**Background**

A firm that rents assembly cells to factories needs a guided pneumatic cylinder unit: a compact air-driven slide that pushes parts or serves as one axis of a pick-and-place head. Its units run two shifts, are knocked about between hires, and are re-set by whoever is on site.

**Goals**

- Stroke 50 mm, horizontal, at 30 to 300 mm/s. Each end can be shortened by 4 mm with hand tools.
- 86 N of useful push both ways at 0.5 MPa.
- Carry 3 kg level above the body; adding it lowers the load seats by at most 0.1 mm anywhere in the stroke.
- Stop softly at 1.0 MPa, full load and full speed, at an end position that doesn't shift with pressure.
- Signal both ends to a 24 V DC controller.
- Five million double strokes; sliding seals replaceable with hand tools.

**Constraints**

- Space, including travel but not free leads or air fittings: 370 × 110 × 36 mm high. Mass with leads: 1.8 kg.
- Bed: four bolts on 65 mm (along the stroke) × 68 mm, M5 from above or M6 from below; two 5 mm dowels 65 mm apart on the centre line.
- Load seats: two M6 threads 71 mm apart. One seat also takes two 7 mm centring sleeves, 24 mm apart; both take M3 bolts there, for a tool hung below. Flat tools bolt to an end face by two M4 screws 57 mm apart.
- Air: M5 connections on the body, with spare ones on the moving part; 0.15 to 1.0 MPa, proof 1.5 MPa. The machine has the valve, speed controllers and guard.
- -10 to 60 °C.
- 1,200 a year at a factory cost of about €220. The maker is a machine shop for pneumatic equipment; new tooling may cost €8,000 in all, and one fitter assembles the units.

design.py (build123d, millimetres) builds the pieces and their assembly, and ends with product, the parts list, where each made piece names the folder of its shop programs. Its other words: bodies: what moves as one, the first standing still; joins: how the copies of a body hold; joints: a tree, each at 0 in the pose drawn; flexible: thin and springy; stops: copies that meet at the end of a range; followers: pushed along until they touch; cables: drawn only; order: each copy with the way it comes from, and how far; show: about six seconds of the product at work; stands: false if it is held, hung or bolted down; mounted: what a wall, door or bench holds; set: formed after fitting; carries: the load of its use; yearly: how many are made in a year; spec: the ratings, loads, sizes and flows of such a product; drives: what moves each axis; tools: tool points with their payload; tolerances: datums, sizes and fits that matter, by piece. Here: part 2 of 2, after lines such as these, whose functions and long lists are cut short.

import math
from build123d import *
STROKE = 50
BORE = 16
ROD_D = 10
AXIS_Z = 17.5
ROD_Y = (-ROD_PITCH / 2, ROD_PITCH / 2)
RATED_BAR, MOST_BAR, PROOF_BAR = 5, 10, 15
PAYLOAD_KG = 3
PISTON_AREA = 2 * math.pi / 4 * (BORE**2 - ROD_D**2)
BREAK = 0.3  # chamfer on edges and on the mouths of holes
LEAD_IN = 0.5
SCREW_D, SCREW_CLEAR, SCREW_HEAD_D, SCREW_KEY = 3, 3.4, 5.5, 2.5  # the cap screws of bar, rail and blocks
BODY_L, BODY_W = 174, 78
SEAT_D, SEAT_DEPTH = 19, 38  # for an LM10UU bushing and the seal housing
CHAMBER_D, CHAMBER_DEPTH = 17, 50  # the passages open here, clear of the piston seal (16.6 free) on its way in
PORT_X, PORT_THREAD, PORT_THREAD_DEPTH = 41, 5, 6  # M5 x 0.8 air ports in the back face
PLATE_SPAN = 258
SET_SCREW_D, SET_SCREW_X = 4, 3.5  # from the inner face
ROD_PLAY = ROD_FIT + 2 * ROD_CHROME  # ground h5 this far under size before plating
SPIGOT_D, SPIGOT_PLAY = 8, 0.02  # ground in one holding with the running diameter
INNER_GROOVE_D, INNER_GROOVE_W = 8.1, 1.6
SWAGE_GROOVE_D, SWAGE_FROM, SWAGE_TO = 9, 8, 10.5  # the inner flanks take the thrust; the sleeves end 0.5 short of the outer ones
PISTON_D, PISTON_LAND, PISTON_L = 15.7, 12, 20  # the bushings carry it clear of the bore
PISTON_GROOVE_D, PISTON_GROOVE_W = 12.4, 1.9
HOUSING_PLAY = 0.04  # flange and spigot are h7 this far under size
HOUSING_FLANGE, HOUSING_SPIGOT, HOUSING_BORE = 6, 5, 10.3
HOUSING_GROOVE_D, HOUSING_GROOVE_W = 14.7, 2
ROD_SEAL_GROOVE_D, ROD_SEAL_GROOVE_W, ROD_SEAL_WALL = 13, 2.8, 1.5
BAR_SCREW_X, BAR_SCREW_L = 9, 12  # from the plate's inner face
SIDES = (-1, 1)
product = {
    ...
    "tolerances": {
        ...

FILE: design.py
        "Piston rod": {"general": "ISO 2768-mK", "datums": [[(ROD_D - ROD_PLAY) / 2, 0, STROKE], [SPIGOT_D / 2 + BREAK, 0, PLATE_SPAN / 2]], "features": [
            # sizes before plating; over the polished chrome the running diameter is 10 g6, gauged on every rod
            *[{"at": [(ROD_D - ROD_PLAY) / 2, 0, s * STROKE], "size": "h5", "ra": 0.1} for s in SIDES],
            *[{"at": [(SPIGOT_D - SPIGOT_PLAY) / 2, 0, s * (PLATE_SPAN / 2 + SET_SCREW_X)], "size": "h6", "position": 0.02} for s in SIDES],
            # both rods are of one length between their shoulders
            {"at": [SPIGOT_D / 2 + BREAK, 0, -PLATE_SPAN / 2], "place": 0.02},
            {"at": [INNER_GROOVE_D / 2, 0, 0], "size": "h9"},
            *[{"at": [(ROD_D + SWAGE_GROOVE_D) / 4, 0, s * z], "place": 0.1} for s in SIDES for z in (SWAGE_FROM, SWAGE_TO)],
        ]},
        "Piston": {"general": "ISO 2768-fK", "datums": [[0, 0, PISTON_LAND / 4]], "features": [
            {"at": [ROD_D / 2, 0, PISTON_LAND / 4], "size": "H7"},
            {"at": [PISTON_D / 2, 0, PISTON_LAND / 4], "size": "h9", "position": 0.03},
            {"at": [PISTON_GROOVE_D / 2, 0, 0], "size": "h9", "position": 0.03, "ra": 0.8},
        ]},
        "Seal housing": {"general": "ISO 2768-fK", "datums": [[(SEAT_D + HOUSING_BORE) / 4, 0, HOUSING_FLANGE], [(SEAT_D - HOUSING_PLAY) / 2, 0, HOUSING_FLANGE / 2]], "features": [
            {"at": [(SEAT_D - HOUSING_PLAY) / 2, 0, HOUSING_FLANGE / 2], "size": "h7"},
            {"at": [(CHAMBER_D - HOUSING_PLAY) / 2, 0, -2 * LEAD_IN], "size": "h7", "position": 0.02},
            {"at": [HOUSING_GROOVE_D / 2, 0, -HOUSING_SPIGOT / 2], "size": "h9", "position": 0.03, "ra": 0.8},
            {"at": [HOUSING_BORE / 2, 0, 0], "size": "H9", "position": 0.03},
            {"at": [ROD_SEAL_GROOVE_D / 2, 0, HOUSING_FLANGE / 2], "size": "H9", "position": 0.03, "ra": 0.8},
        ]},
        "Magnet bar": {"general": "ISO 2768-mK", "features": [{"at": [s * (PLATE_SPAN / 2 + BAR_SCREW_X), -SCREW_D, 0], "position": 0.2} for s in SIDES]},
    },
    "carries": [{"on": ["End plate A-1", "End plate B-1"], "newtons": PAYLOAD_KG * 10}],
    "spec": {
        "grams": 1600,
        "volts": 24,
        "celsius": [-10, 60],
        "mates": [["Body-1", "M5"], ["Body-1", "M6"], ["End plate A-1", "M6"], ["End plate B-1", "M6"]],
        "loads": [{"in": "Body-1", "bar": PROOF_BAR}, {"joint": "stroke", "newtons": round(PISTON_AREA * MOST_BAR / 10)}],
        "work": [{"drive": "stroke", "by": "fluid", "out": "stroke", "travel": STROKE, "newtons": round(0.7 * PISTON_AREA * RATED_BAR / 10), "rated": round(PISTON_AREA * RATED_BAR / 10)}],
        # each port reaches the far bore's chamber on its side
        "flows": [{"of": "air", "bar": MOST_BAR, "in": [s * PORT_X, BODY_W / 2 - 1, AXIS_Z], "out": [s * PORT_X, ROD_Y[0] - (BORE + ROD_D) / 4, AXIS_Z], "bore": 2} for s in SIDES],
    },
}
